**Kick-off: tethered camera quadcopter with ground box**

A rental firm hires out raised cameras and radio relays to events, building sites and emergency services. It wants a quadcopter fed through a line from a box on the ground. The box stows the line and is also the take-off and landing place. Hirers are not pilots, and units come back dirty, dropped and rained on.

**Use**
- 60 m working height, for hours at a time; climb and descent at 2 m/s.
- Payload up to 2 kg on the firm's pattern: four M3 on 62 × 32 mm, with an 8-pin M8 plug.
- The standard camera pans all round and tilts from 10° above level to straight down.
- It lands by itself up to 150 mm off centre. Wind may lean the line 25° at the aircraft.
- If the mains fails at full height, it still lands by itself.

**Connections**
- One 230 V socket, 2,300 W in steady running.
- Three Ethernet sockets on the box.

**Size, loads, surroundings**
- Ready for use, aircraft in place: inside a 1.25 m circle and 850 mm high, to ride in the firm's vans.
- 35 kg in all, carried by two people.
- People lean on the landing place: 150 N anywhere on it. Landings reach 3 g.
- Box to IP54. The aircraft keeps flying in rain. Up to 40 °C.

**Upkeep**
- Depot staff change a propeller, an arm or a dust filter within ten minutes, with hand tools.

**Business**
- 120 systems a year.
- Parts and labour below €15,000 a system. Tooling must pay for itself within the first year.

Processes and suppliers are open.

**Design reasoning**

**Lifting the payload and its line**

1. *Lift.* I estimate the aircraft at 4.2 kg without payload. With 2 kg of payload, 1 kg of hanging line and 12 N of line pull, it must hold 7.2 × 9.81 + 12 = 83 N. Four 381 mm propellers should give about 33 N each at 8,700 rpm, 132 N in all. Hover then takes 0.55 × 83/132 = 0.35 N m a rotor on average, against the motor's 0.4 rated and 0.55 peak. The payload hangs 91 mm ahead and adds 1.8 N to each front rotor: 0.38 N m, or 0.40 at the line's highest pull of 18 N. Propellers of 457 mm would use less power, but with the same 121 mm between discs they span 1,275 mm, too much for the van.

2. *Power up the line.* A loaded hover takes about 47 A at 25 V, or 1.2 kW. At 400 V the line carries a sixteenth of that current, and the same wire loses 1/256 of the heat. So the box sends up 400 V, and two 1,200 W converters in the belly make 25 V. A 21.6 V, 4 Ah pack is the reserve: 86 Wh / 1.2 kW is about four minutes, and a descent takes 30 s.

**Coming down 150 mm off centre**

3. *A ring, not a deck.* A flat deck leaves the aircraft wherever it touches down. I use a ring of 318 mm inner radius. The legs slope at about 45° from radius 98 mm at the foot to 314 mm at the seat, so they slide in from 220 mm off centre.

4. *The ring stands off the box's middle.* The reel brings the line out 170 mm from the box's middle. Setting the ring 125 mm that way leaves the exit 45 mm from the ring's centre, inside the hoop of 78 mm radius that keeps the line off the legs. The price is overhang: on the bumpers alone, 150 N on the rim would tip with 42 N m, and about 57 N m of box and ring hold it down. That margin of 1.36 is below the usual 1.5, so two fixed feet reach 40 mm past the bumpers there. That gives 62 against 36 N m, with 5 N m taken off for the line when it is out and pulling. Each foot is a 40 × 6 mm bar under the floor. Even with all 385 N of station and load on one foot, it sees 385 N × 72 mm / 240 mm³ = 116 MPa, where 6061 yields at some 240.

5. *Stand.* Two bent 22 × 2 mm 6061 tubes carry the ring. With the load on the rim nearest one leg, that leg takes up to 175 N at 311 mm from its clamp: 54 N m / 577 mm³ = 94 MPa, against some 240 MPa of yield.

**Winding 72 m without a level winder**

6. *Narrow spool.* A 60 mm wide spool would lead the line to the guide pulley at up to 7° and need a traversing guide. At 18 mm wide, with about 224 mm of free line, the angle stays under 2° and the line can lay itself. The line's 72 m take up 509 of the 827 cm³ between the 120 mm core and the 270 mm flanges, so they fit only at 62% fill or better. Winding trials must show that, or the spool must grow.

7. *Steady pull.* Holding tension by motor torque alone means accelerating the whole spool at every gust. A sprung pulley with 120 mm of travel gives or takes 240 mm of line at once. Its spring pulls 10 to 36 N, so the line sees about 5 to 18 N. A laser sensor reads its height for the reel's control.

8. *Drive.* A full spool, loosely wound, needs 18 N × 0.135 m = 2.4 N m at the highest pull. A 0.6 N m servo through a 15:75 belt gives 2.8 N m after losses. At 400 rpm the bare core takes in 2.5 m/s. Peak torque of 8 N m at 61.5 mm pulls 130 N, the design load for the line's fittings. Two 6004 bearings carry the shaft, with a wave spring against end float.

**Knowing where the line pulls**

9. The line's plug hangs in a cardan that swings 30° each way. It can't spin, so its leads don't wind up. The cardan hangs from a 7075 cross with four strain-gauged beams, which tell the flight controller the pull's direction.

**Pointing the camera**

10. Pan and tilt use direct-drive motors with slip rings. A 0.2 kg drum that is 5 mm out of balance needs 0.01 N m; the tilt motor is rated at 0.035. Pan turns about an upright axis and mainly accelerates yoke and drum: 0.07 N m brings some 0.4 kg within 50 mm of the axis to 120°/s in 0.03 s. A 6800 bearing carries the drum's idle side. Four rubber mounts hold the payload. Torn rubber would drop it on people, so a 1.2 mm steel cord ties it to a leg too. The cord has slack, so that it passes on no shake, and lets the payload drop 16 mm; its catch is to be tested. Other payloads need an M3 thread for its eye.

**A frame that a depot can repair**

11. *Arms.* Each 20 × 1 mm 6061 tube slides into a socket and mates a keyed plug. Full thrust bends it at the cross-bolt hole with 33 N × 205 mm = 6.8 N m, about 35 MPa on the net section and up to 105 at the hole's edge. That is below yield; its life under the rotors' shaking is to be tested. The sockets are clamped between two plates.

12. *Cost.* Plates and legs are phenolic laminate. Carbon fibre would be lighter but dearer, and lift has margin. Covers are sintered nylon, without tools. Only the rubber bumpers, 960 a year, and the arm seals get moulds.

**Rain and heat**

13. *Aircraft.* A fan draws air through the top intake and a closed duct past the boards, then out along the converters' fins. Rain that comes along misses the electronics. Each speed controller is bonded to an aluminium channel in the rotor's wash.

14. *Box.* It is welded from 2.5 mm 5052 sheet with a 3 mm floor. One 120 mm fan blows filtered air along the supplies and out at the front. EPDM bumpers stand 32 mm out, farther than any fitting on the walls; the feet stand out farther still and have rubber caps of their own.

**Leads**

15. The 400 V runs through contactor, modem and slip ring into the line, then up one leg in a sheathed cable to a belly socket. Data shares the two conductors. Motor leads run inside the arms. The stop button cuts the contactor's coil and the servo's enable. The pack could still turn the rotors above a hand on the ring; seat switches in the legs must cut it there, but only when all four are pressed, or one touch could drop an aircraft that lands on its pack.

**Making**
- Punched or laser cut, and folded where needed: box, lid, tray, reel plates, ring, rails.
- Bent: support tubes, U-bolts, guard hoop.
- Turned: shaft, housings, pulleys, posts, cardan parts, fairlead.
- Milled: arm clamps. Routed: plates and legs.
- Sintered PA12: shells, brackets, motor mounts, gimbal, cowls.
- Cut sponge and foam: gaskets and filters.
- Sawn: arms, feet, spool core, heat sink. Moulded: bumpers, arm seals. Coiled: the spring of the sprung pulley.
- Four circuit boards of our own.
- Bought: motors, propellers, supplies, converters, modems, batteries, servo, belt drive, slip ring, linear guide, bearings, connectors, handles, cameras.

**Assembly and service**
1. Weld and paint the box; fit fan, supply tray, box battery and reel, then handles, filter cowls and connectors.
2. Lead the line's plug through the lid, close the lid, and put the two-part fairlead round the line.
3. Fit bumpers, feet, tubes and ring.
4. Fill the lower shell with sink, converters, fan, gimbal and power board.
5. Lower in the frame, then battery and flight deck. Add arms, legs, payload cord and line sensor; close the cover.
6. Test without propellers, fit them, and couple the line.

A propeller comes off with two screws and a filter cowl with two thumb screws. An arm can't slide out past its leg, so the leg comes off first, with five bolts, and then the arm with one cross bolt. One leg also carries the feed cable, in three ties, and another holds the payload cord under one of its five bolts. Each seat switch will add a plug to undo.

**Check against the brief**
- 60 m height: not yet shown, to be flown in wind. A 65 m line leaves 61 m free above the lid and, leaning 25° throughout, reaches only 55 m. The 72 m line leaves about 68 m: 68 m × cos 25° = 61.6 m. Sag costs more: with the aircraft downwind and 18 N of pull, those 68 m reach only about 58 m. So the flight controller holds it above the box. There the line bows, and even leaning 35° at both ends it needs only 60 m × (1 + 0.7² / 6) = 65 m. That leaves 3 m on an assumed lean; a deeper bow calls for a longer line and a larger spool.
- Hours at a time: not shown. The front motors have no torque in reserve at the line's highest pull, so they need a higher rating, proven at 40 °C.
- 2 m/s: met by the reel, 2.5 m/s on the bare core; climb to be tested.
- 2 kg payload: thrust margin 1.6 over all four rotors by estimate, less on the front two, since the payload hangs 91 mm ahead of the centre; to be tested. Mounting pattern and plug met.
- Camera: travel met, 360° pan and 20° up to 90° down. Legs and sensor hub block part of the view aft, so the aircraft must turn; the firm has yet to be asked whether that will do.
- 150 mm landing error: met by shape, 220 mm; gusts to be tested.
- 25° line lean: met with the aircraft level, 30°. Its own tilt in wind can use up the 5° left, to be tested.
- Mains failure: four minutes against 30 s, to be tested. Without mains the reel would stop too, and 60 m of slack line could foul the landing. So a 25 Wh battery in the box winds it in, which takes 180 W × 30 s = 1.5 Wh. The stop button still halts the reel: pressed in flight, it leaves the line slack, and that landing is to be tested too.
- 2,300 W: a loaded hover takes 1.2 kW on board; socket draw to be tested. Full thrust can draw over 3 kW for up to 5 s.
- Three Ethernet sockets: met.
- Van space: met, 1,091 mm circle and 765 mm high.
- 35 kg: met by estimate, 24 kg of station + 4.2 kg of aircraft + 2 kg of payload = 30 kg, on two handles.
- 150 N on the ring: the tubes hold it at 94 MPa and the box doesn't tip (margin 1.7 with its feet, by estimate); the joints between the ring's halves and the lid under the rails are to be tested.
- 3 g landing: 60 N on the payload mount and 6.2 × 3 × 9.81 = 182 N on legs and ring, to be tested.
- IP54 box, flight in rain and 40 °C: to be tested. Motors and intake are open to rain.
- Ten-minute repairs: to be tested.
- Cost and tooling: not costed, so both limits stay open until parts, labour and moulds are priced. Laminate plates, tube arms and untooled nylon covers serve them.
- Still open: the line's lay relies on the small angle alone, and needs a traversing guide if that fails; line left on the spool warms in a low hover, hence its 200 °C insulation, but how hot it gets is to be worked out; whole turns of heading twist the line and must be flown out again, so the flight controller must count them.

**Not yet fit for hire**

One need is missed: the model below has no seat switches, so the pack can still turn the rotors above a hand on the ring. To be worked out are a switch for each leg's seat that stands rain and 3 g landings, and a way for its leads, since the throttle takes both signal pins of the arm's plug. This holds up the release.

design.py (build123d, millimetres) builds the pieces and their assembly, and ends with product, the parts list, where each made piece names the folder of its shop programs. Its other words: bodies: what moves as one, the first standing still; joins: how the copies of a body hold; joints: a tree, each at 0 in the pose drawn; loose: taken away before the rest moves; stops: copies that meet at the end of a range; couples: gears, screws, belts and cables; springs: their two ends; cables: drawn only; order: each copy with the way it comes from, and how far; show: about six seconds of the product at work; bends: pressed aside as the other moves; yearly: how many are made in a year; spec: the ratings, loads, sizes and flows of such a product; drives: what moves each axis; tools: tool points with their payload; balances: it walks, flies, swims or balances. Part 1 of 5:

FILE: design.py
"""Tethered quadcopter with camera gimbal, seated in the landing ring of its reel box."""
import math
from collections import defaultdict
from functools import cache, partial

from build123d import *


def circle_of(r, count, first=0):
    return [(r * math.cos(math.radians(first + 360 * k / count)), r * math.sin(math.radians(first + 360 * k / count))) for k in range(count)]


def corners(a, b, x=0, y=0):
    return [(x + a, y + b), (x - a, y + b), (x - a, y - b), (x + a, y - b)]


def shifted(points, x, y):
    return [(u + x, v + y) for u, v in points]


def turned(points, angle):
    return [tuple(Vector(p).rotate(Axis.Z, angle))[:2] for p in points]


CLEAR = {2: 2.4, 2.5: 2.9, 3: 3.4, 4: 4.5, 5: 5.5}
INSERT_LENGTH = {3: 4, 4: 6}
CLINCH = {3: (4.2, 6.3, 1.5), 4: (5.4, 7.9, 2), 5: (6.4, 8.7, 2)}  # hole, body and height of self-clinching nuts
STANDOFF_HOLE, STUD_HOLE, PORT_D, SINTER_FIT = {3: 4.2, 4: 7.1}, 4, 9, 0.2
PILOT = {2.2: 1.7, 2.9: 2.3}
NYLON_WASHER = (3.2, 7, 0.5)
DOWEL_TIGHT, DOWEL_FREE, LEAD_IN = 2.98, 3.1, 0.8  # holes for 3 mm dowels, and the chamfer at a fork's mouth

# ---- Box: its pieces are drawn about the middle of its plan
BOX_X, HALF, SHEET = -125, 210, 2.5
INNER = HALF - SHEET
BOX_Z0, BOX_Z1, PLATE = 8, 419, 3
FLOOR_Z = BOX_Z0 + PLATE
LID_Z, LID_HALF, LID_SKIRT = 425, 213.5, 35
RIM_WIDTH, GASKET, LID_SCREWS, LID_POST = 16, 5, corners(196, 196), 6  # the posts stop the lid at 30% of squeeze
WEEP_D, WEEP_AT = 3, [(170, 0), (-170, -170)]
BUMPER_OUT, BUMPER_LEG, BUMPER_TOP, BUMPER_DEPTH = 32, 68, 8, 39
BUMPER_FLANGE, BUMPER_FLANGE_DEPTH, BUMPER_SEAT = 11, 64, 5
BUMPER_HOLES, BUMPER_HOLE_Z, BUMPER_RECESS, BUMPER_SHOULDER = (20, 50), -54, 9.2, (5, 6)
FOOT_X, FOOT_Y, FOOT_BAR, FOOT_SCREWS, FOOT_CAP = (-40, BOX_X + HALF + BUMPER_OUT + 40), 110, (40, 6), (-25, 60), (30, 2)  # they reach past the bumpers where the ring overhangs most
HANDLE_Z, HANDLE_PLATE, HANDLE_DISH, HANDLE_SHEET = 333, (166, 110), (128, 76, 14), 1.2
HANDLE_RIVETS = corners(70.5, 43.5) + corners(23.5, 46.5) + [(73, 0), (-73, 0)]
HANDLE_PIVOT, HANDLE_DROP, HANDLE_WIDTH = (4.3, 20), 43, 104
DISH_RIVETS, SPRING_RIVETS = [(52 * k, 46.5) for k in (-1, 0, 1)], [(38 * k, 19) for k in (-1, 0, 1)]  # the handle maker's own
LOUVRE, LOUVRE_PITCH, LOUVRE_COUNT = (50, 12, 6), 18.5, 6
VENT_Y, VENT_Z = 6, 215
VENT_SCREWS, SHROUD = corners(33, 58), (90, 128, 9)
SHROUD_FLANGE, SHROUD_GASKET, SHROUD_GAP = 5, 3, 2  # the shroud's rim stops its gasket at a third of squeeze
# Cooling air enters by the rear grille, runs along the supplies, and leaves by the front grille and the louvres
GRILLE_AT, GRILLE_SLOT, GRILLE_PITCH, GRILLE_ROWS = {"rear": (-120, 138), "front": (70, 80)}, (48, 9), (52, 12), 8
COWL, COWL_WINDOW, COWL_SCREWS, SLAT_PITCH, SLAT_T = (118, 20), 104, [(71, 0), (-71, 0)], 13, 2.2
FILTER, FILTER_T, FILTER_ROOM = 112, 8, 6
BOX_FAN, BOX_FAN_HOLES = (120, 25), corners(52.5, 52.5)  # 120 mm fan, holes on a 105 square
PANEL_AT, PANEL_FLANGE, PANEL_DISH, PANEL_SCREWS = (119, 276), (98, 152), (76, 132, 20), corners(45.5, 58)
INLET_Z, INLET_SCREWS, BREAKER_Z, BREAKER_SCREWS = -31, circle_of(25, 4, 45), 34, [(0, 23), (0, -23)]
DATA_Y, DATA_Z, DATA_PLATE, DATA_HOLE = -174, (331, 288, 245), (54, 132, 2), 24
DATA_SCREWS = [(-18, 16), (18, -16)]
STOP_AT, STOP_HOLE = (-100, 195), 22.5  # 22 mm stop button on the operator's wall, clear of ring and rotors
EARTH_AT, LID_EARTH, TRAY_EARTH, REEL_EARTH = (-90, 225), (40, 110), (37, 116), (54, 92)  # earth studs of far wall, lid, tray and reel
EXIT_X, FAIRLEAD_D, FAIRLEAD_H, FAIRLEAD_SCREW, FAIRLEAD_TURN = 45, 58, 4, (0, 22), -20
FAIRLEAD_SCREWS = circle_of(FAIRLEAD_SCREW[1], 2, FAIRLEAD_TURN + 90)
STRAP_AT, STRAP_PITCH = [(-278, 148), (-290, -150)], 36

# ---- Landing ring
RING_Z, RING_OUT, RING_IN, RING_SKIRT = 655, 396, 318, 23
SKIRT_LONG, SKIRT_SHORT, SKIRT_ARCH = (34, 145.5), (3.5, 17.5), 14  # start and sweep; the long skirt runs on past both brackets
SPLICE_R, SPLICE, SPLICE_SCREWS = 359, (66, 40, 30), corners(22, 11)
TUBE_D, TUBE_WALL, TUBE_SPAN, TUBE_BEND, TUBE_LEG = 22, 2, 540, 85, 184
TUBE_Y, TUBE_Z, TUBE_LEAN, TUBE_PIN, TUBE_PIN_TURN = 184, 448, 9, 20, 39
BRACKET_H = RING_Z - PLATE - TUBE_Z
BRACKET_Y = TUBE_Y + BRACKET_H * math.tan(math.radians(TUBE_LEAN))
BRACKET_D, BRACKET_SCREWS = 40, corners(10, 10)
RAIL_T, RAIL_Y, RAIL_END, RAIL_NOTCH = 6, (153, 208), 52, (16, 188)
RAIL_START, CLAMP_X = {-1: -255, 1: -212}, {-1: (-138, -3), 1: (-124, -41)}  # near and far side
CLIP_X, CLIP_Y, CLIP_PITCH = {-1: (-232, 32), 1: (-175, 32)}, 161, 20
U_BOLT_D, U_BOLT_R, U_BOLT_LEG, NUT_POCKET = 5, 15.5, 21.7, (11.5, 4)  # drawn tight: the tips stand 1.3 over the lid
CUSHION_SQUEEZE = (0.5, 0.6, 0.3)  # by the bolt, by the rail, and across the tube

# The spool is narrow and far from the guide pulley: at under 2 degrees of fleet angle the line lays itself. Its flanges hold a winding that is 62% full.
TETHER_D, SPOOL_AT, SPOOL_D, SPOOL_WIDTH, CORE_D, CORE_WALL, WOUND_D = 3, (-163, 150), 270, 18, 120, 3, 248
SPOOL_TIES, WHEEL_SCREWS, FLANGE_SCREWS = circle_of(CORE_D / 2 - CORE_WALL - 2.7, 6), circle_of(19, 4, 45), circle_of(19, 4)  # the ties centre the core
FLANGE_T, CORE_PORT = 5, 12  # the winding presses up to 6 kN on each flange; the port passes the tether's inner plug
SHAFT_D, SHAFT_SEAT, SHAFT_BORE, SHAFT_SHOULDER, SHAFT_END, SHAFT_COLLAR = 25, 20.01, 10, 44, 57, (50, 8.5)
SPOOL_SOCKET, SPOOL_SOCKET_PITCH, SPOOL_PLUG, PLUG_LATCH = (9, 7, 1.2), 0.6, (9.5, 22), (7.8, -2)  # push-pull connector, size 0B
WAVE_SPRING, WAVE_ROOM, WAVE_SQUEEZE, WAVES = (41.5, 36, 0.4), 1.5, 0.3, 4  # behind the drive side's bearing: the spool has no end float
DOG_Y, ROTOR_STUB, DOG_SLOT = 35, 8, (4.6, 2.5)
REEL_Y, REEL_FOOT, REEL_FEET_X, REEL_FEET_Y = 42, 26, (-240, -140, -35), 26
REEL_TIES, TIE_D = [(-255, 35), (-60, 32), (-75, 290)], 12
HOUSING_D, HOUSING_T, HOUSING_SPIGOT, HOUSING_SCREWS, SLIP_SCREWS = 78, 14, 52, circle_of(33.5, 4), circle_of(29, 2, 45)
BELT_PITCH, BELT_LENGTH, WHEEL_TEETH, PINION_TEETH, BELT_Y, BELT_WIDTH = 5, 600, 75, 15, -31.5, 9  # HTD 5M
WHEEL_R, PINION_R = (n * BELT_PITCH / 2 / math.pi - 0.57 for n in (WHEEL_TEETH, PINION_TEETH))
WHEEL_T, WHEEL_BORE, WHEEL_WINDOWS, WHEEL_WINDOW_D = 14, 25.05, circle_of(39, 6), 24
BELT_GROOVE = (2.16, 1.56, 6, 0.48)  # HTD 5M: depth, root radius, flare of a flank, tip radius
BELT_CENTRES, BELT_SLOPE, BELT_TAKE_UP = 181.2, -27, 2
MOTOR_AT = shifted(circle_of(BELT_CENTRES, 1, BELT_SLOPE), *SPOOL_AT)[0]
NEMA_23, NEMA_23_PILOT = corners(23.57, 23.57), 38.1  # NEMA 23 face
PULLEY_R, PULLEY_D, PULLEY_T, PULLEY_GROOVE = 32, 72, 14, 4
DANCER_X, DANCER_Z, DANCER_TRAVEL = EXIT_X - PULLEY_R, 140, 120
GUIDE_AT = (DANCER_X - 2 * PULLEY_R, 365)
KEEPER_GAP, KEEPER_T, KEEPER_ARC, KEEPER_LEGS, KEEPER_TURN = 1, 2.5, 120, circle_of(23, 1, 50) + circle_of(23, 1, -50), {"guide": 65, "dancer": 270}
GUIDE_LENGTH, GUIDE_HEIGHT, GUIDE_HOLES, BLOCK_SCREWS, BLOCK_THREAD = 190, 13, [25 * (k - 3.5) for k in range(8)], corners(10, 10), 3.5  # MGN12H
GUIDE_SCREWS = [GUIDE_HOLES[k] for k in (0, 3, 5, 7)]
GUIDE_Z = DANCER_Z + DANCER_TRAVEL / 2
CARRIAGE, BUFFER_D, BUFFER_CORE, BUFFER_LENGTH, BUFFER_X = (44, 50, 5), 35, 10, 19, DANCER_X - 25  # the buffer catches the dancer when the line is let go
CARRIAGE_WING = 10  # past the buffers' middle
CARRIAGE_Y = REEL_Y - GUIDE_HEIGHT - CARRIAGE[2]
BUFFER_Z = (DANCER_Z - (CARRIAGE[1] + BUFFER_D) / 2, DANCER_Z + DANCER_TRAVEL + (CARRIAGE[1] + BUFFER_D) / 2)
SPRING_X, SPRING_Y, SPRING_Z, SPRING_D, SPRING_WIRE, SPRING_COILS, POST_D = 55, 14, (32, 197), 15, 1.4, 62, 14
POST_GROOVE = 6
SPRING_FITTED, SPRING_FREE = SPRING_Z[1] - SPRING_Z[0] - POST_GROOVE, 111
SWITCH_AT, SWITCH_PITCH = [(35, DANCER_Z - 18), (35, DANCER_Z + DANCER_TRAVEL + 18), (-100, 407.5)], 14
RANGER_AT = (DANCER_X + 4, 70)

# ---- Supply tray
TRAY_X, TRAY_Y, TRAY_TOP, ISOLATOR = (-296, 46), (50, 188), 262, (15, 12)
TRAY_Z = FLOOR_Z + ISOLATOR[1]
TRAY_FEET = corners(162, 52, BOX_X, 114)
HV_SUPPLY, HV_AT, HV_SCREWS, UNIT_FOOT = (295, 127, 41), (BOX_X, 116), corners(141.5, 25), 3
PROBE, PROBE_AT = (12, 6, 4), (-245, 110, TRAY_Z + SHEET + HV_SUPPLY[2])  # on the hot end of the high-voltage supply
BOX_BATTERY, BOX_BATTERY_AT, BOX_BATTERY_SCREWS = (120, 80, 50), (-170, -140), corners(48, 30)  # on the floor, beside the reel
WALL_UNITS = {  # x, z, length, height, depth
    "Low-voltage supply": (-183, 135, 215, 115, 30), "Mains filter": (-215, 226, 75, 50, 30),
    "Ground modem": (-115, 226, 90, 50, 22), "Contactor": (-15, 226, 56, 44, 46)}
REEL_BOARD, REEL_BOARD_AT, REEL_BOARD_HOLES, STANDOFF = (100, 80), (-22, 140), corners(45, 35), 10
REEL_PORTS = {name: (13.5 * k - 34.5, y) for y, row in ((31, ("probe", "modem", "coil", "lid", "high limit", "stop")), (-31, ("supply", "servo", "range", "low limit", "fan")))
              for k, name in enumerate(row)}
PCB = 1.6

# ---- Aircraft: z = 0 is the plane of the arms, the nose points to -x
ARM_Z, HEADING, ROTOR_R = 713, 8.5, 355
PROP_R, PROP_ANGLES, PROP_SCREWS = 190.5, (-67, -72, -152, 72), [(6, 0), (-6, 0)]  # hub with two M3, 12 apart
BLADE_ROOT, BLADE_THICKNESS, BLADE_RISE = 6, (3.6, 0.9), 0.02
BLADE = [(16, 0), (21, 13), (31, 22), (36, 22), (36, 18.5), (34, 15.5), (31.5, 13), (28.5, 11.5), (25.5, 10), (22, 9), (18.5, 8), (14, 7), (7, 6.5)]  # chord and twist, root to tip
BELL_D, BELL_TOP, PROP_HUB, MOTOR_SCREWS = 56, 28, 4, circle_of(12.5, 4, 45)  # four M3 on a 25 circle
ARM_D, ARM_WALL, ARM_R, ARM_BOLT_R, POD_BOLTS_R, ARM_PORTS_R = 20, 1, (121, 328), 150, (300, 315), (262, 278)
SOCKET_D, SOCKET_BORE, SOCKET_R, SOCKET_PORT_R = 23, 20.1, (28, 158), 47.5
ARM_PLUG_R, ARM_PLUG_D, ARM_PLUG_FLANGE, ARM_PLUG_NOSE, ARM_PLUG_BACK = (98, 136), 17.9, 1, (13, 10), ARM_R[0] - 2
CLAMP, CLAMP_R, CLAMP_BOLT, CLAMP_BORE, CLAMP_SLIT, CLAMP_CHAMFER = (14, 34, 13), (35, 60), 14, 23.04, 1.5, 0.5
MOUNT_D, MOUNT_TOP, MOUNT_SEAT, MOUNT_BOLTS, KEEL = 40, 11, 3.7, [(-1, -11.5), (-16, -11.5)], 30
MOTOR_SLEEVE, SLEEVE_LENGTH, SLEEVE_FLANGE, SLEEVE_HOLE = 4.6, 7, (7, 1), 4.5  # 0.3 shorter than the nylon, which is more than sintering scatters
MOTOR_BASE_D, MOUNT_PILOT = 32, (32.2, 2)  # a rim centres the motor
POD_R, POD_WIDTH, POD_Z, POD_EDGE, ESC_R = (233, 327.5), 18, (-29, -5.5), 3, 271
COOLER_R, COOLER_TOP, COOLER_T = (253, 321), -9, 1  # the pod's metal floor and sides
SHOULDER_T, SHOULDER_BOLTS = 14, [(343, -38), (335, -45)]
SEAT_Z = RING_Z - ARM_Z  # foot and shoulder are flush out to the tip, so that no heel can lock inside the ring
SHOULDER = [(359, -7.2), (359, -12), (346, -29, 3), (349, -33, 3), (406, -47, 2), (408, SEAT_Z), (319, SEAT_Z), (308, -38), (323, -29), (333, -17), (333, -7.2)]
LEG_T, STRUT_BOLT, ROOT_BOLT, HOOK_BOLT = 8, (95, -57), (68, -195), (97.5, -262.5)
LEG_HEAD = [(349, SEAT_Z), (349, -38), (332, -27), (308, -41)]
LEG_KNEE, STRUT_FOOT, STRUT_TOP, LEG_BAR, STRUT_BAR = (104, -181), (149, -150), (87.5, -55.5), 8.8, 10.9  # inner edges, and the widths of the bars behind them
LEG = [(97, -269, 1), (314, SEAT_Z), *LEG_HEAD, (158, -144, 6), (96.5, -49.5, 5), (*STRUT_TOP, 5), (*STRUT_FOOT, 6),
       (*LEG_KNEE, 12), (58, -181, 2), (58, -205, 2), (68, -205, 3), (101, -246, 6), (99, -255, 3), (91, -263, 1)]
LEG_WINDOWS = [[(162, -151.5, 3), (179.5, -178, 3), (314, -47.5, 3.5)], [(153, -158, 3), (134, -171, 3), (134, -222.5, 3), (171.5, -186, 3)],
               [(123, -178.5, 3), (84, -205, 3), (112, -243, 3), (123, -233, 3)]]
GUARD_R, GUARD_D, GUARD_SWEEP, GUARD_Z, HOOK_AT, HOOK_R, HOOK_T = 78, 5, 359.5, -276, (78, -268), (9, 16), 3
BODY, BODY_CORNER, SKIN = (145, 65), 10, 2
SEAM_Z, TRAY_FLOOR, BELLY_Z, NOSE_HALF, BELLY_HALF, BELLY_X = -13, -40, -68, 43, 59, (-143, -52, 105)
CHIN_R, CHIN_H, CORNER_BOSS = 58, 12, (13, 4.5)  # a cone round the pan axis breaks through the nose
COVER = [(-13, -143.5, 143.5, 63.5, 10), (4, -141, 143, 54, 9), (12, -110, 142, 47, 6), (20, -45, 141, 43, 3)]  # z, front, rear, half width, corner
COVER_TOP, BLISTER = COVER[-1][0], (73, 20, 19)
COVER_SCREWS, FRAME_SCREWS = corners(128, 52), [(0, 55.5), (0, -55.5)]
COVER_HOLE, COVER_COUNTERBORE = 3.8, 6.6  # wide, as the sintered cover's inserts lie far apart
FRAME_Z, UPPER_FRAME_T = -CLAMP[2] - PLATE, 1.5
HOOD, HOOD_HALF, HOOD_SCREWS, CELL, CELL_WEB = [(-23, 20), (7, 53), (34, 27), (34, 20)], 40, corners(14, 33, 10), 10.5, 1.8
HOOD_EYE = (7, 3.4)
TOP_X, TOP_Z, TOP_SCREWS, RECEIVER_X = (34.3, 140), 28, corners(44, 32, 87), 95
SERVICE_AT, SERVICE_LEAN = (-10, 48, 12.5), 62
MAIN_SWITCH_Z, PAYLOAD_SOCKET_AT, WEEPS_AT = -27, (-82, 52), [(95, -30), (-55, -28)]  # in the tail, under the far side and in the belly
SINK_X, SINK_BASE, FIN, FIN_PITCH, FIN_H = (-50, 76), 4, 1.5, 6, 9
AIR_X, AIR_SLOT, SINK_GASKET = -5, (68, 24), (86, 112)
SINK_SCREWS, SINK_BOSS_D = corners(45, 53, 1) + corners(45, 19, 1), 8  # between the fins
FIN_COVER, FIN_COVER_X, FIN_COVER_SCREWS = (80, 96, 1.5), -8, corners(18, 19, 4)
FAN, FAN_HOLES, FAN_Z, FAN_LEAD_Z = (60, 15), corners(25, 25), -40, -29  # 60 mm fan, holes on a 50 square
CONVERTER, CONVERTERS_AT, CONVERTER_HOLES, THERMAL_PAD = (64, 26, 9.5), [(AIR_X, -37), (AIR_X, 37)], [(-27, -9), (27, 9)], 0.5
RESISTOR, RESISTOR_AT, RESISTOR_HOLES, RESISTOR_CAP, RESISTOR_CAP_Y = (15, 70, 2), (64, 0), [(0, 30), (0, -30)], (9, 8, 6.5), 19  # it takes the rotors' braking energy
POWER_AT, POWER_HOLES = (67, 0, -59), corners(15, 50, 14) + [(-29, 0)]
# One sheathed cable takes the 400 V and the sensor's cores from the hub up the far leg to a socket in the belly
FEED_D, FEED_AT, FEED_TURN, FEED_ARM, FEED_DROP, FEED_NUT_Z = 5, (90, 26), 106, 30, 18.5, -3.5
TIE_BAND, LEG_TIE_AT, STRUT_TIES_AT, FEED_LEAVES = (2.5, 1), 9, (25, 52), 73  # along the leg's edges
POWER_PORTS = {"battery": (-19.5, -43.5), "converter 1": (3, -22), "converter 2": (-24.3, 42.5), "enable 1": (-29, -9), "enable 2": (-29, 19), "thermistor": (-19, 19),
               "rotor 1": (19, -48.5), "rotor 2": (19, 48.5), "rotor 3": (8, 48.5), "rotor 4": (8, -48.5),
               "throttle 1": (19, -39.2), "throttle 2": (19, 39.2), "throttle 3": (8, 39.2), "throttle 4": (8, -39.2),
               "fan": (-29, 9), "payload": (-22, 28), "link": (-11, -8), "modem": (-10, 3), "switch": (6, 16), "sensor": (7, 27), "brake": (16.5, -5.1)}
FLIGHT_PORTS, SENSOR_LEAD, GAUGE_PORT_R = {"link": (22, 0), "receiver": (7, 20), "service": (-8, 20)}, (-11, 11), 22.3
BATTERY, BATTERY_AT = (74, 66, 44), (-98, 0, -63)
# The pack plugs itself into its dock as it is let down through the hatch, and is drawn out by the lug on its nose
DOCK, DOCK_AT, DOCK_SCREWS, DOCK_FLANGE = (11, 24, 18.5), (-52.5, 0, -52), [(10, 7), (10, -7)], 2.5
BATTERY_NOSE, BATTERY_SNOUT, BATTERY_LUG = (14.5, 24, 14), (8, 19, 9), (4, 18, 16)
FLIGHT_BOARD, FLIGHT_X, FLIGHT_HOLES = (56, 52), -98, corners(23, 21)
# Board and steel carrier weigh 68 g on four hollow balls of 1 N/mm: 39 Hz, against 115 Hz of the rotors in a loaded hover
DAMPER, DAMPER_NECK, DAMPER_LIP, DAMPER_HOLES, CARRIER_T = (10, 6), 5, 6.4, corners(20, 30.5), 2
DECK_T, DECK_SCREWS = 2, [(FLIGHT_X, 48), (FLIGHT_X, -48)]
CARRIER_Z = SEAM_Z + DECK_T + DAMPER[1]
FLIGHT_Z = CARRIER_Z + CARRIER_T + NYLON_WASHER[2]
MODEM, MODEM_X = (50, 44, 12), 106
HUB_Z, HUB_TOP, HUB_BOTTOM, HUB_SCREWS = -216, 35, -19, circle_of(42, 4)
FORK = LEG_T / 2 + SINTER_FIT + INSERT_LENGTH[3]
HUB_QUARTER = [(78, -FORK, 2), (78, FORK, 2), (56, FORK, 30), (36, 15, 10), (15, 36, 10), (FORK, 56, 30)]
CARDAN_D, CARDAN_BORE, CARDAN_Z, CARDAN_STOP, CARDAN_SCREWS, CARDAN_SWING = 40, 27.5, (-4.5, 11.5), (16, 9.05), circle_of(17, 4), 30
CARDAN_RING, CARDAN_CHAMFER = (27, 15.6, 7), 1.5
BALL_R, BALL_FLAT, NECK_D, STEM_NECK, STEM_D, STEM_THREAD, STEM_PITCH, STEM_BORE = 7.5, 3, 10, 11, 8, 6, 0.75, 5
PLUG_LEAN, PLUG_Z, PLUG_LENGTH, PLUG_CLAMP = 28, -17, 38, 30
COUPLING_D, COUPLING_THREAD, PLUG_NOSE = 12, 8, (8, 6)  # M12 x 1 coupling
SENSOR_BOARD_D, SENSOR_BOARD_Z, SENSOR_HOLES = 54, 24, circle_of(22, 2, 45)

# ---- Camera gimbal: its origin is where pan and tilt axes cross
GIMBAL_AT, PAN, TILT = (-91, 0, -181), 166, 22
PAYLOAD_SCREWS, PAYLOAD_DAMPER, PAYLOAD_GAP = corners(31, 16), (10, 15), 2  # four M3 on 62 x 32, in rubber mounts
YOKE_TOP, BRIDGE_T, YOKE_Y, YOKE_WIDTH, YOKE_R = 86, 22, (31, 44), 46, 26
YOKE_SCREWS, LINER_SCREWS, YOKE_SEAM = [(13, 70), (-13, 70)], [(13, 33), (-13, 33)], (2.5, 0.8, 0.5)  # inset, width and depth of the seam
PAN_MOTOR, TILT_MOTOR = (40, 18), (35, 12.5)
STATOR_SCREWS, ROTOR_SCREWS, MOTOR_PILOT = circle_of(10, 3, -90), circle_of(6, 3, 90), (8, 2)
CONTROLLER_X, CONTROLLER_SCREWS = -12, [(9.5, 0), (-9.5, 0)]
CAMERA_R, CAMERA_HALF, CAMERA_EDGE, CAMERA_SEAM, CAMERA_FACE = 39, 29.5, 6, 15, 22
MAIN_WINDOW, SMALL_WINDOWS, SMALL_WINDOW_D = (9, 38), [(-15, -21), (0, -21), (15, -21)], 12
FACE_SCREWS, CAMERA_SCREWS = [(24, 18), (-24, 18), (24, -10), (-24, -10)], [(19.5, -1.5), (-19.5, -1.5)]
ENCODER, ENCODER_X, ENCODER_TOP, ENCODER_SCREWS = (17, 70, 85), -37, -85, [(24, -89.5), (-24, -89.5)]
ENCODER_LEAD = (-58, -89.5)


# ---------------------------------------------------------------- sketches and features
def outline(points, r=0):
    """A polygon; a third number at a corner is its radius."""
    with BuildSketch() as sketch:
        Polygon(*[p[:2] for p in points], align=None)
        for p in points:
            if radius := p[2] if len(p) > 2 else r:
                fillet(sketch.vertices().sort_by_distance((*p[:2], 0))[0], radius)
    return sketch.sketch


def panel(length, width, r=0, at=((0, 0),)):
    with BuildSketch() as sketch:
        with Locations(*at):
            RectangleRounded(length, width, r) if r else Rectangle(length, width)
    return sketch.sketch


def span(u0, u1, v0, v1, r=0):
    return panel(u1 - u0, v1 - v0, r, [((u0 + u1) / 2, (v0 + v1) / 2)])


def discs(d, at=((0, 0),)):
    with BuildSketch() as sketch:
        with Locations(*at):
            Circle(d / 2)
    return sketch.sketch


def slots(length, width, at, angle=0):
    with BuildSketch() as sketch:
        with Locations(*at):
            SlotOverall(length, width, rotation=angle)
    return sketch.sketch


def octagon(x0, x1, half, corner):
    return outline([(x0 + corner, -half), (x1 - corner, -half), (x1, corner - half), (x1, half - corner),
                    (x1 - corner, half), (x0 + corner, half), (x0, half - corner), (x0, corner - half)])


def hexagon(across, at=((0, 0),), angle=0):
    with BuildSketch() as sketch:
        with Locations(*at):
            RegularPolygon(across / 2, 6, major_radius=False, rotation=angle)
    return sketch.sketch


def fourfold(quarter):
    return [(*Vector(p[0], p[1]).rotate(Axis.Z, 90 * k).to_tuple()[:2], *p[2:]) for k in range(4) for p in quarter]


def pad(sketch, axis, start, stop, at=Location(), mode=Mode.ADD):
    """Extrudes a sketch along an axis; it is drawn in (y, z), (x, z) or (x, y)."""
    start, stop = sorted((start, stop))
    plane = Plane(at * {"x": Plane.YZ.offset(start), "y": Plane.XZ.offset(-stop), "z": Plane.XY.offset(start)}[axis].location)
    extrude(plane * sketch, amount=stop - start, dir=plane.z_dir, mode=mode)


cut, keep = partial(pad, mode=Mode.SUBTRACT), partial(pad, mode=Mode.INTERSECT)


def spin(profile, at=Location(), mode=Mode.ADD, arc=360):
    """Revolves (radius, height) points, or a sketch of them, about z."""
    sketch = outline(profile) if isinstance(profile, list) else profile
    revolve(at * (Plane.XZ * sketch), Axis.Z.located(at), arc, mode=mode)


def on(side, level, points, frame=Location()):
    """Places on a face that looks along side ("+x" to "-z"), at sketch points."""
    turn = {"+z": (0, 0, 0), "-z": (180, 0, 0), "+y": (-90, 0, 0), "-y": (90, 0, 0), "+x": (0, 90, 0), "-x": (0, -90, 0)}[side]
    return [frame * Location({"x": (level, u, v), "y": (u, level, v), "z": (u, v, level)}[side[1]], turn) for u, v in points]


def holes(places, d, depth):
    for place in places:
        cut(discs(d), "z", -depth, 0, place)


def countersinks(places, d, depth):
    """For ISO 10642 heads."""
    for place in places:
        spin([(0, 0), (1.12 * d, 0), (CLEAR[d] / 2, CLEAR[d] / 2 - 1.12 * d), (CLEAR[d] / 2, -depth), (0, -depth)], place, Mode.SUBTRACT)


def insert_holes(places, d, depth):
    holes(places, d + 1, INSERT_LENGTH[d] + 0.5)
    holes(places, CLEAR[d], depth)


def spigots(places, d, height):
    """Each enters a bore of diameter d."""
    r = (d - SINTER_FIT) / 2
    for place in places:
        spin([(0, 0), (r, 0), (r, height - 0.4), (r - 0.4, height), (0, height)], place)


def flare(half, mouth, way):
    """The lead-in of a fork that opens up (1) or down (-1) at the height mouth."""
    return outline([(half, mouth - way * LEAD_IN), (half + LEAD_IN, mouth), (-half - LEAD_IN, mouth), (-half, mouth - way * LEAD_IN)])


def tapped(places, d, depth, male=False):
    pitch = {2: 0.4, 2.5: 0.45, 3: 0.5, 4: 0.7, 5: 0.8}[d]
    return [{"male": male, "d": d, "pitch": pitch, "from": p.position, "to": (p * Pos(0, 0, -depth)).position} for p in places]


DIAGONALS = [Rot(0, 0, 90 * k - 45) for k in range(4)]


# ---------------------------------------------------------------- box
def bumper_holes():
    """Along a wall from its middle, and up."""
    return [(s * (HALF - u), z) for s in (1, -1) for u in BUMPER_HOLES for z in (LID_Z + BUMPER_HOLE_Z, BOX_Z0 - BUMPER_HOLE_Z)]


def louvres(which):
    return [(VENT_Y, VENT_Z + LOUVRE_PITCH * (k - (LOUVRE_COUNT - 1) / 2)) for k in range(LOUVRE_COUNT)] if which == "front" else []


def grille(which):
    across, up = GRILLE_PITCH
    return shifted([(s * across / 2, up * (k - (GRILLE_ROWS - 1) / 2)) for s in (1, -1) for k in range(GRILLE_ROWS)], *GRILLE_AT[which])


WALL_STUDS = {"front": shifted(VENT_SCREWS, VENT_Y, VENT_Z), "rear": shifted(BOX_FAN_HOLES, *GRILLE_AT["rear"])}


def wall_openings(which):
    """Windows (u, z, length, height), holes (u, z, d) and clinch nuts (u, z, thread) of the vented wall ("x") and the handle wall ("y")."""
    windows = {"x": [], "y": [(0, HANDLE_Z, HANDLE_DISH[0] + 2, HANDLE_DISH[1] + 2)]}
    plain = {"x": [(*p, STUD_HOLE) for p in WALL_STUDS[which]], "y": [(u, HANDLE_Z + z, 3.1) for u, z in HANDLE_RIVETS]}
    nuts = {axis: [(*p, 4) for p in bumper_holes()] for axis in "xy"}
    nuts["x"] += [(*p, 4) for p in shifted(COWL_SCREWS, *GRILLE_AT[which])]
    if which == "front":
        windows["x"].append((*PANEL_AT, PANEL_DISH[0] + 1, PANEL_DISH[1] + 1))
        plain["x"] += [(DATA_Y, z, DATA_HOLE) for z in DATA_Z] + [(*STOP_AT, STOP_HOLE)]
        nuts["x"] += [(*p, 3) for p in shifted(PANEL_SCREWS, *PANEL_AT) + [(DATA_Y - u, z + v) for z in DATA_Z for u, v in DATA_SCREWS]]
    else:
        plain["x"].append((*EARTH_AT, CLEAR[4]))
    return windows, {axis: plain[axis] + [(u, z, CLINCH[d][0]) for u, z, d in nuts[axis]] for axis in "xy"}, nuts


@cache
def louvre_form():
    length, width, height = LOUVRE
    with BuildPart() as form:
        pad(outline([(0, -width / 2), (0, width / 2), (-height, -width / 2)]), "y", -length / 2, length / 2)
        keep(outline([(0, -length / 2), (0, length / 2), (-height, length / 2 - height), (-height, height - length / 2)]), "z", -width, width)
    return form.part


def wall(which):
    windows, bores, _ = wall_openings(which)
    with BuildPart() as part:
        pad(outline([(-HALF, INNER), (-HALF, -HALF, 2 * SHEET), (HALF, -HALF), (HALF, -INNER), (-INNER, -INNER, SHEET), (-INNER, INNER)]), "z", BOX_Z0, BOX_Z1)
        for axis in "xy":
            for u, z, length, height in windows[axis]:
                cut(panel(length, height, at=[(u, z)]), axis, -HALF, -INNER)
            for d in {h[2] for h in bores[axis]}:
                cut(discs(d, [h[:2] for h in bores[axis] if h[2] == d]), axis, -HALF, -INNER)
        cut(slots(*GRILLE_SLOT, grille(which)), "x", -HALF, -INNER)
        if louvres(which):
            with Locations(*[(-HALF, y, z) for y, z in louvres(which)]):
                add(louvre_form())
            with Locations(*[(-INNER, y, z) for y, z in louvres(which)]):
                add(louvre_form(), mode=Mode.SUBTRACT)
    return part.part


def make_front_wall():
    return wall("front")


def make_rear_wall():
    return wall("rear")


REEL_FEET = [(x, s * REEL_FEET_Y) for x in REEL_FEET_X for s in (1, -1)]
FOOT_BOLTS, BATTERY_FEET = [(x, s * FOOT_Y) for x in FOOT_SCREWS for s in (1, -1)], shifted(BOX_BATTERY_SCREWS, *BOX_BATTERY_AT)


def make_floor():
    with BuildPart() as part:
        pad(panel(2 * INNER, 2 * INNER, 3), "z", 0, PLATE)
        cut(discs(CLEAR[5] + 1, shifted(REEL_FEET, -BOX_X, 0)), "z", 0, PLATE)  # oversize for the folded feet
        cut(discs(CLEAR[4], shifted(TRAY_FEET + BATTERY_FEET, -BOX_X, 0)) + discs(WEEP_D, WEEP_AT), "z", 0, PLATE)
        cut(discs(CLINCH[5][0], shifted(FOOT_BOLTS, -BOX_X, 0)), "z", 0, PLATE)
    return part.part


def rim_opening():
    inner = INNER - RIM_WIDTH
    return octagon(-inner, inner, inner, 10)


def make_rim():
    with BuildPart() as part:
        pad(panel(2 * INNER, 2 * INNER, 3), "z", 0, SHEET)
        cut(rim_opening(), "z", 0, SHEET)
        cut(discs(STANDOFF_HOLE[4], LID_SCREWS), "z", 0, SHEET)
    return part.part


def make_lid_gasket():
    with BuildPart() as part:
        pad(panel(2 * INNER + 2, 2 * INNER + 2, 3), "z", 0, GASKET)  # it covers the rim's weld
        cut(rim_opening(), "z", 0, GASKET)
        cut(discs(STANDOFF_HOLE[4], LID_SCREWS), "z", 0, GASKET)
    return part.part


def clip_screws(side):
    return [(x + s * CLIP_PITCH / 2, side * CLIP_Y) for x in CLIP_X[side] for s in (1, -1)]


STRAP_SCREWS = [(x + s * STRAP_PITCH / 2, y) for x, y in STRAP_AT for s in (1, -1)]
LID_NUTS = {4: STRAP_SCREWS + shifted(FAIRLEAD_SCREWS, EXIT_X, 0), 5: clip_screws(1) + clip_screws(-1)}
LID_FOLD = LID_HALF - 3 * SHEET
EXIT_D = 30


def make_lid():
    inside = LID_HALF - SHEET
    channel = outline([(-LID_HALF, -LID_SKIRT), (-LID_HALF, 0, 2 * SHEET), (LID_HALF, 0, 2 * SHEET), (LID_HALF, -LID_SKIRT),
                       (inside, -LID_SKIRT), (inside, -SHEET, SHEET), (-inside, -SHEET, SHEET), (-inside, -LID_SKIRT)])
    with BuildPart() as part:
        for axis in "xy":
            pad(channel, axis, -LID_FOLD, LID_FOLD)
        cut(discs(5, LID_SCREWS) + discs(STUD_HOLE, shifted([LID_EARTH], -BOX_X, 0)), "z", -SHEET, 0)
        for d, points in LID_NUTS.items():
            cut(discs(CLINCH[d][0], shifted(points, -BOX_X, 0)), "z", -SHEET, 0)
        cut(discs(EXIT_D, [(EXIT_X - BOX_X, 0)]), "z", -SHEET, 0)
    return part.part


def bumper_plan(inside, outside, r, end=0):
    return outline([(-BUMPER_LEG, inside), (inside, inside), (inside, -BUMPER_LEG), (outside, -BUMPER_LEG, end), (outside, outside, r), (-BUMPER_LEG, outside, end)])


BUMPER_TURN = Rot(0, 0, -45)  # the corner points to +x, the way the mould opens
BUMPER_SCREWS = [p for side in ("+x", "+y") for p in on(side, BUMPER_SEAT, [(-u, BUMPER_HOLE_Z) for u in BUMPER_HOLES], BUMPER_TURN)]


@cache
def bumper_body():
    lip, gusset, skirt = -4, -38, LID_HALF - HALF + 0.3
    flange = span(-BUMPER_LEG, BUMPER_LEG, -BUMPER_FLANGE_DEPTH, 0, 8)
    with BuildPart() as part:
        pad(bumper_plan(0, BUMPER_FLANGE, 8), "z", -BUMPER_FLANGE_DEPTH, -BUMPER_DEPTH, BUMPER_TURN)
        for axis in "xy":
            keep(flange, axis, -BUMPER_LEG, BUMPER_OUT, BUMPER_TURN)
        pad(bumper_plan(skirt, BUMPER_OUT, 3, 2), "z", -BUMPER_DEPTH, BUMPER_TOP, BUMPER_TURN)
        pad(outline([(-BUMPER_LEG, lip), (gusset, lip), (lip, gusset), (lip, -BUMPER_LEG), (skirt, -BUMPER_LEG), (skirt, skirt), (-BUMPER_LEG, skirt)]), "z", 0, BUMPER_TOP, BUMPER_TURN)
        # coring, and room for the lid's screw
        for s in (1, -1):
            for y0, y1 in ((4, 22), (28, 46)):
                cut(outline([(-60, s * y0), (35 - y0, s * y0), (35 - y1, s * y1), (-60, s * y1)]), "z", 7 - BUMPER_DEPTH, 0)
        cut(span(-60, -14, -5, 5), "z", -1, 2.6)
    return part.part


def make_bumper():
    with BuildPart() as part:
        add(bumper_body())
        holes(BUMPER_SCREWS, CLEAR[5], BUMPER_SEAT)
        holes([p * Pos(0, 0, 8) for p in BUMPER_SCREWS], BUMPER_RECESS, 8)
    return part.part


def make_shoulder_screw():
    """Its shoulder, at z = 0, seats on the clinch nut, so that the head only nips the rubber."""
    d, length = BUMPER_SHOULDER
    with BuildPart() as part:
        spin([(0, -5), (1.5, -5), (2, -4.5), (2, 0), (d / 2, 0), (d / 2, length), (4.5, length), (4.5, length + 2.5, 0.4), (0, length + 2.5)])
        cut(hexagon(2.5), "z", length + 0.5, length + 2.5)
    return part.part


def make_foot():
    """In the station's x; it lies under the floor and bears on the wall's lower edge."""
    width, thickness = FOOT_BAR
    with BuildPart() as part:
        pad(span(*FOOT_X, -width / 2, width / 2), "z", 0, thickness)
        countersinks(on("-z", 0, [(x, 0) for x in FOOT_SCREWS]), 5, thickness)
    return part.part


def make_foot_cap():
    """It is pushed over the foot's end."""
    (width, thickness), (length, skin), end = FOOT_BAR, FOOT_CAP, FOOT_X[1]
    with BuildPart() as part:
        pad(span(end - length, end + skin, -width / 2 - skin, width / 2 + skin, 1), "z", -skin, thickness + skin)
        cut(span(end - length, end, -width / 2, width / 2), "z", 0, thickness)
    return part.part


def make_handle_dish():
    """y = 0 is the wall's outside."""
    length, height, depth = HANDLE_DISH
    y, z = HANDLE_PIVOT
    with BuildPart() as part:
        pad(panel(*HANDLE_PLATE, 17), "y", -HANDLE_SHEET, 0)
        pad(panel(length, height, 6), "y", 0, depth)
        cut(panel(length - 3, height - 3, 5), "y", -HANDLE_SHEET, depth - HANDLE_SHEET)
        pad(outline([(depth - 1, z - 12), (-2, z - 7, 3), (-2, z + 4), (depth - 1, z + 4)]), "x", -44, 44)
        pad(span(-2, depth - 1, z + 3.55, z + 12), "x", -58, 58)
        cut(discs(7.2, [(y, z)]), "x", -47, 47)
        cut(discs(3.1, HANDLE_RIVETS), "y", -HANDLE_SHEET, 0)
        for rivet in on("-y", -HANDLE_SHEET, DISH_RIVETS) + on("-y", -2, SPRING_RIVETS):
            spin([(0, 0), (2.6, 0), (1.7, 0.9), (0, 1.2)], rivet)
    return part.part


def make_handle_bail():
    with BuildPart() as part:
        with BuildLine(Plane.XZ) as path:
            FilletPolyline((30, 0), (HANDLE_WIDTH / 2, 0), (HANDLE_WIDTH / 2, -HANDLE_DROP), (-HANDLE_WIDTH / 2, -HANDLE_DROP), (-HANDLE_WIDTH / 2, 0), (-30, 0), radius=6)
        sweep(Plane.YZ.offset(30) * discs(7), path.line)
        pad(discs(17, [(0, -HANDLE_DROP)]), "x", -45, 45)
    return part.part


def make_connector_panel():
    """x = 0 is the wall's outside."""
    width, height, depth = PANEL_DISH
    with BuildPart() as part:
        pad(panel(*PANEL_FLANGE, 12), "x", -SKIN, 0)
        pad(panel(width, height, 8), "x", 0, depth)
        cut(panel(width - 2 * SKIN, height - 2 * SKIN, 6), "x", -SKIN, depth - PLATE)
        cut(discs(CLEAR[3], PANEL_SCREWS), "x", -SKIN, 0)
        cut(discs(CLEAR[3], shifted(INLET_SCREWS, 0, INLET_Z) + shifted(BREAKER_SCREWS, 0, BREAKER_Z)), "x", 0, depth)
        cut(discs(39, [(0, INLET_Z)]), "x", 0, depth)
        cut(panel(39, 37, 2, [(0, BREAKER_Z)]), "x", 0, depth)
    return part.part


def make_mains_inlet():
    with BuildPart() as part:
        spin([(0, -28), (19, -28), (19, 0), (29, 0), (29, 8), (26, 8), (26, 12), (28.5, 12), (28.5, 30, 4), (20, 32), (20, 31), (0, 31)])
        holes(on("-z", 0, INLET_SCREWS), 3, 7)
    return part.part


def make_breaker():
    """x is up; the weather flap is shut."""
    with BuildPart() as part:
        pad(panel(36, 38), "z", -34, 0)
        pad(panel(56, 62, 4), "z", 0, 8)
        pad(outline([(-26, 8), (-26, 18, 4), (14, 33), (24, 33), (24, 38), (27, 38), (27, 8)]), "y", -28, 28)
        holes(on("-z", 0, [p[::-1] for p in BREAKER_SCREWS]), 3, 7)
    return part.part


def make_data_plate():
    with BuildPart() as part:
        pad(panel(*DATA_PLATE[:2], 9), "z", 0, DATA_PLATE[2])
        for z in DATA_Z:
            cut(discs(DATA_HOLE, [(0, z - DATA_Z[1])]), "z", 0, DATA_PLATE[2])
            cut(discs(CLEAR[3], shifted(DATA_SCREWS, 0, z - DATA_Z[1])), "z", 0, DATA_PLATE[2])
    return part.part


def make_data_socket():
    with BuildPart() as part:
        pad(panel(28, 39, 9), "z", 0, 11)
        fillet(part.edges().group_by(Axis.Z)[-1], 5)
        pad(panel(45, 41, 4), "z", 0, 2)
        pad(discs(DATA_HOLE - 0.4), "z", -24, 0)
        cut(discs(CLEAR[3], DATA_SCREWS), "z", 0, 2)
    return part.part


def make_stop_button():
    with BuildPart() as part:
        spin([(0, -40), (10, -40), (10, -14), (11, -14), (11, 0), (15, 0), (15, 10), (9, 10), (9, 16), (20, 16), (20, 26, 6), (0, 28)])
    return part.part


def make_stop_button_nut():
    with BuildPart() as part:
        pad(hexagon(28), "z", 0, 6)
        cut(discs(22), "z", 0, 6)
    return part.part


def shroud_flange():
    return panel(SHROUD[0] + 2 * SHROUD_FLANGE, SHROUD[1] + 2 * SHROUD_FLANGE, 6 + SHROUD_FLANGE)


def make_shroud_gasket():
    """Keeps splash from the louvres inside the shroud."""
    with BuildPart() as part:
        pad(shroud_flange(), "z", 0, SHROUD_GASKET)
        cut(panel(*SHROUD[:2], 6), "z", 0, SHROUD_GASKET)
    return part.part


def make_louvre_shroud():
    """It holds a mat behind the louvres, where only filtered air passes, on its way out. z = 0 lies on the wall, y is up"""
    width, height, depth = SHROUD
    with BuildPart() as part:
        pad(panel(width, height, 6), "z", 0, depth)
        pad(shroud_flange(), "z", SHROUD_GAP, SHROUD_GAP + 4)
        cut(panel(width - 2 * SKIN, height - 2 * SKIN, 4), "z", 0, depth - SKIN)
        pad(panel(11, 11, 2, VENT_SCREWS), "z", 0, depth)
        cut(discs(CLEAR[4], VENT_SCREWS), "z", 0, depth)
        cut(panel(36, 48, 4, corners(20, 26)), "z", 0, depth)
    return part.part


def make_louvre_mat():
    with BuildPart() as part:
        pad(panel(SHROUD[0] - 2 * SKIN, SHROUD[1] - 2 * SKIN, 4), "z", 0, FILTER_T)
        cut(panel(30, 16, at=corners(37, 60)), "z", 0, FILTER_T)
    return part.part


COWL_EAR = 4


def make_filter_cowl():
    """Two thumb screws free it and its filter from outside; its slats shed the rain. z = 0 lies on the wall, y is up"""
    (size, depth), half = COWL, COWL_WINDOW / 2
    drop = depth - FILTER_ROOM
    slats = [outline([(y, FILTER_ROOM), (y + SLAT_T, FILTER_ROOM), (y + SLAT_T - drop, depth), (y - drop, depth)]) for y in (SLAT_PITCH * k - half for k in range(1, COWL_WINDOW // SLAT_PITCH + 1))]
    with BuildPart() as part:
        pad(panel(size, size, 6), "z", 0, depth)
        pad(slots(2 * COWL_SCREWS[0][0] + 14, 14, [(0, 0)]), "z", 0, COWL_EAR)
        cut(panel(FILTER, FILTER), "z", 0, FILTER_ROOM)
        cut(panel(COWL_WINDOW, COWL_WINDOW), "z", 0, depth)
        for slat in slats:
            pad(slat, "x", -half, half)
        cut(discs(CLEAR[4], COWL_SCREWS), "z", 0, COWL_EAR)
        cut(panel(8, 2 * WEEP_D, at=[(0, 0)]), "y", -size / 2, -FILTER / 2)
    return part.part


def make_air_filter():
    with BuildPart() as part:
        pad(panel(FILTER, FILTER), "z", 0, FILTER_T)
    return part.part


def fan(size, depth, screw_holes, d):
    with BuildPart() as part:
        pad(panel(size, size, 5), "z", 0, depth)
        cut(discs(size - 3), "z", 0, depth)
        cut(discs(d, screw_holes), "z", 0, depth)
        pad(discs(0.42 * size), "z", 0, depth - 1)
        pad(panel(size - 2, 2.5) + panel(2.5, size - 2), "z", 0, 1.5)
        for k in range(7):
            pad(outline([(-size / 12, 3), (1.5 - size / 12, 3), (size / 12, depth - 2), (size / 12 - 1.5, depth - 2)]), "x", 0.15 * size, size / 2 - 3, Rot(0, 0, 360 * k / 7))
    return part.part


def make_box_fan():
    return fan(*BOX_FAN, BOX_FAN_HOLES, CLEAR[4])


THROAT_D, BELL_R, WIPER, O_RING = 6, 12, (10, 6), (27, 2)
THROAT_Z, FAIRLEAD_SPIGOT, O_RING_GROOVE = FAIRLEAD_H - BELL_R, EXIT_D - 0.4, 2.7
WIPER_Z = THROAT_Z - 1
FAIRLEAD_FOOT = WIPER_Z - WIPER[1] - 1
WIPER_LIP, FAIRLEAD_PIN_DEPTH = 8, 4
FAIRLEAD_PIN, FAIRLEAD_PIN_SEAT = on("-y", 0, [(10, -7), (-10, -7)])


def make_fairlead():
    """The tether runs through a wiper and out over a bell, whichever way the aircraft stands.
    It is two like halves, each with one dowel, that close round the line once its plug has passed the lid."""
    r, mouth = FAIRLEAD_D / 2, THROAT_D / 2 + BELL_R
    with BuildPart() as part:
        spin([(THROAT_D / 2, WIPER_Z), (WIPER_LIP / 2, WIPER_Z), (WIPER_LIP / 2, FAIRLEAD_FOOT), (FAIRLEAD_SPIGOT / 2 - 0.5, FAIRLEAD_FOOT),
              (FAIRLEAD_SPIGOT / 2, FAIRLEAD_FOOT + 0.5), (FAIRLEAD_SPIGOT / 2, 0), (r, 0), (r, FAIRLEAD_H - 1), (r - 1, FAIRLEAD_H), (THROAT_D / 2, FAIRLEAD_H, BELL_R)], arc=180)
        spin(span(O_RING[0] / 2, mouth + 1, -O_RING_GROOVE, 0), mode=Mode.SUBTRACT)
        cut(discs(WIPER[0]), "z", WIPER_Z - WIPER[1], WIPER_Z)
        cut(discs(CLEAR[4], [FAIRLEAD_SCREW]), "z", 0, FAIRLEAD_H)
        holes([FAIRLEAD_PIN], DOWEL_TIGHT, FAIRLEAD_PIN_DEPTH + 1)
        holes([FAIRLEAD_PIN_SEAT], DOWEL_FREE, FAIRLEAD_PIN_DEPTH + 1)
    return part.part

def make_tether_wiper():
    """It is slit, to go on from the side, and 0.2 over its groove, which presses the slit shut."""
    r, depth = WIPER[0] / 2 + 0.1, WIPER[1]
    with BuildPart() as part:
        spin([(THROAT_D / 2, 0), (r, 0), (r, -depth), (TETHER_D / 2, -depth), (TETHER_D / 2, 1 - depth)])
        cut(span(-0.05, 0.05, 0, r), "z", -depth, 0)
    return part.part


def make_thumb_screw():
    with BuildPart() as part:
        spin([(0, -10), (2, -10), (2, 0), (4, 0), (4, 3), (5, 3), (5, 9, 0.8), (0, 9)])
    return part.part


def make_strap_loop():
    with BuildPart() as part:
        pad(outline([(-27, 0), (-10, 0), (-5, 4, 2), (5, 4, 2), (10, 0), (27, 0), (27, 2), (11, 2), (6, 6, 3), (-6, 6, 3), (-11, 2), (-27, 2)]), "y", -7, 7)
        cut(discs(CLEAR[4], [(STRAP_PITCH / 2, 0), (-STRAP_PITCH / 2, 0)]), "z", 0, 2)
    return part.part


# ---------------------------------------------------------------- landing ring
def u_bolt_holes(side):
    return [(x, side * TUBE_Y + s * U_BOLT_R) for x in CLAMP_X[side] for s in (1, -1)]


def rail(side):
    (y0, y1), (x, y) = RAIL_Y, RAIL_NOTCH
    with BuildPart() as part:
        pad(outline([(u, side * v) for u, v in [(RAIL_START[side], y0), (RAIL_END, y0), (RAIL_END, y), (x, y), (x, y1), (RAIL_START[side], y1)]], 5.5), "z", 0, RAIL_T)
        cut(discs(CLEAR[5], clip_screws(side) + u_bolt_holes(side)), "z", 0, RAIL_T)
        holes(on("-z", 0, u_bolt_holes(side)), *NUT_POCKET)
    return part.part


def make_near_rail():
    return rail(-1)


def make_far_rail():
    return rail(1)


def make_tie_down():
    """A clip with a wire bail, which lies toward +y."""
    with BuildPart() as part:
        pad(panel(32, 13, 3), "z", 0, 1.5)
        pad(panel(7, 13), "z", 0, 6)
        cut(discs(CLEAR[5], [(CLIP_PITCH / 2, 0), (-CLIP_PITCH / 2, 0)]), "z", 0, 1.5)
        with BuildLine(Plane.XY.offset(3)) as path:
            FilletPolyline((0, 7.5), (17, 7.5), (14, 30), (-14, 30), (-17, 7.5), (-1, 7.5), radius=7)
        sweep(Plane((0, 7.5, 3), z_dir=(1, 0, 0)) * discs(2.5), path.line)
        pad(span(-3.5, 3.5, 5, 10), "z", 0.5, 6)
    return part.part


TUBE_PINS = [Plane((s * TUBE_SPAN / 2, 0, TUBE_LEG - TUBE_PIN), z_dir=(s * math.cos(math.radians(TUBE_PIN_TURN)), -math.sin(math.radians(TUBE_PIN_TURN)), 0)).location for s in (1, -1)]


def make_support_tube():
    x = TUBE_SPAN / 2
    with BuildPart() as part:
        with BuildLine(Plane.XZ) as path:
            FilletPolyline((-x, TUBE_LEG), (-x, 0), (x, 0), (x, TUBE_LEG), radius=TUBE_BEND)
        sweep(Pos(-x, 0, TUBE_LEG) * (discs(TUBE_D) - discs(TUBE_D - 2 * TUBE_WALL)), path.line)
        holes([p * Pos(0, 0, TUBE_D / 2) for p in TUBE_PINS], CLEAR[4], TUBE_D / 2)
    return part.part


def make_tube_cushion():
    """It is drawn before it is squeezed."""
    by_bolt, by_rail, by_tube = CUSHION_SQUEEZE
    groove, base = U_BOLT_R - U_BOLT_D / 2 + by_bolt, TUBE_Z - LID_Z - RAIL_T + by_rail
    with BuildPart() as part:
        spin([(0, -15), (13.5, -15), (13.5, -10), (17.5, -9, 1), (17.5, -5, 1), (groove, -5), (groove, 5), (17.5, 5, 1), (17.5, 9, 1), (13.5, 10), (13.5, 15), (0, 15)], Rot(0, 90, 0))
        pad(span(-10, 10, -base, 0), "x", -15, 15)
        cut(discs(TUBE_D - by_tube), "x", -15, 15)
    return part.part


def make_u_bolt():
    with BuildPart() as part:
        with BuildLine(Plane.YZ) as path:
            Line((-U_BOLT_R, -U_BOLT_LEG), (-U_BOLT_R, 0))
            ThreePointArc((-U_BOLT_R, 0), (0, U_BOLT_R), (U_BOLT_R, 0))
            Line((U_BOLT_R, 0), (U_BOLT_R, -U_BOLT_LEG))
        sweep(Pos(0, -U_BOLT_R, -U_BOLT_LEG) * discs(U_BOLT_D), path.line)
    return part.part


BRACKET_LEAN = Rot(TUBE_LEAN, 0, 0) * Pos(0, 0, -BRACKET_H / math.cos(math.radians(TUBE_LEAN)))
PLUG_R = TUBE_D / 2 - TUBE_WALL - SINTER_FIT


def bracket_pin(side):
    return BRACKET_LEAN * Pos(-side * TUBE_SPAN / 2, 0, 0) * TUBE_PINS[side < 0]


def ring_bracket(side):
    """Its origin is under the ring, on the tube's axis."""
    with BuildPart() as part:
        spin([(0, TUBE_LEG - 34), (PLUG_R - 1, TUBE_LEG - 34), (PLUG_R, TUBE_LEG - 32), (PLUG_R, TUBE_LEG), (BRACKET_D / 2, TUBE_LEG, 2), (BRACKET_D / 2, TUBE_LEG + 30), (0, TUBE_LEG + 30)], BRACKET_LEAN)
        split(bisect_by=Plane.XY, keep=Keep.BOTTOM)
        tab = [(13, 4), (19, 4), (21, -7, 8), (27, -15, 1), (20, -17, 4), (13, -9, 6)]  # for the transport strap
        pad(outline([(side * p[0], TUBE_LEG + p[1], *p[2:]) for p in tab]), "y", -7, 7, BRACKET_LEAN)
        insert_holes(on("+z", 0, BRACKET_SCREWS), 3, 9)
        holes([bracket_pin(side) * Pos(0, 0, PLUG_R + 1)], 5, 2)
        insert_holes([bracket_pin(side) * Pos(0, 0, PLUG_R - 0.5)], 4, 11)
    return part.part


def make_right_bracket():
    return ring_bracket(1)


def make_left_bracket():
    return ring_bracket(-1)


RING_SCREWS = ([(s * TUBE_SPAN / 2 + u, BRACKET_Y + v) for s in (1, -1) for u, v in BRACKET_SCREWS]
               + [(s * SPLICE_R + u, v) for s in (1, -1) for u, v in SPLICE_SCREWS[:2]])


def make_ring_half():
    with BuildPart() as part:
        pad(discs(2 * RING_OUT) - discs(2 * RING_IN), "z", -PLATE, 0)
        keep(span(-RING_OUT - 1, RING_OUT + 1, 0.4, RING_OUT + 1), "z", -PLATE, 0)
        countersinks(on("+z", 0, RING_SCREWS), 3, PLATE)
    return part.part


def make_long_skirt():
    with BuildPart() as part:
        spin(span(RING_IN, RING_IN + PLATE, -RING_SKIRT, 0), arc=SKIRT_LONG[1])
    return part.part


ARCH_SWEEP, ARCH_TOP = math.degrees(SKIRT_ARCH / (RING_IN + PLATE / 2)), 2


def skirt_arch():
    """What is cut from the short skirt's end: along it from where the arch starts, and up from the ring."""
    return outline([(0, -2 * RING_SKIRT), (0, -ARCH_TOP, SKIRT_ARCH), (2 * SKIRT_ARCH, -ARCH_TOP), (2 * SKIRT_ARCH, -2 * RING_SKIRT)])


def make_short_skirt():
    with BuildPart() as part:
        spin(span(RING_IN, RING_IN + PLATE, -RING_SKIRT, 0), arc=SKIRT_SHORT[1] + ARCH_SWEEP)
        cut(skirt_arch(), "x", RING_IN - PLATE, RING_IN + 2 * PLATE, Rot(0, 0, SKIRT_SHORT[1]))
    return part.part


def make_ring_splice():
    length, width, height = SPLICE
    with BuildPart() as part:
        pad(panel(length - 4, width - 4, 4), "z", -height, 0)
        pad(panel(length, width, 3), "z", 3 - height, 7 - height)
        cut(panel(5, 10, at=[(length / 2 - 2, 0), (2 - length / 2, 0)]), "z", 7 - height, 0)
        cut(panel(32, width - 10, 3), "z", 3 - height, 0)
        insert_holes(on("+z", 0, SPLICE_SCREWS), 3, 9)
    return part.part


# ---------------------------------------------------------------- reel
def paired(points, pitch):
    return [(x, z + s * pitch / 2) for x, z in points for s in (1, -1)]


GUIDE_TAPS, BUFFERS_AT = [(DANCER_X, GUIDE_Z + z) for z in GUIDE_SCREWS], [(BUFFER_X, z) for z in BUFFER_Z]
SENSOR_SCREWS = paired(SWITCH_AT + [RANGER_AT], SWITCH_PITCH)
KEEPER_SCREWS = {which: turned(KEEPER_LEGS, angle) for which, angle in KEEPER_TURN.items()}
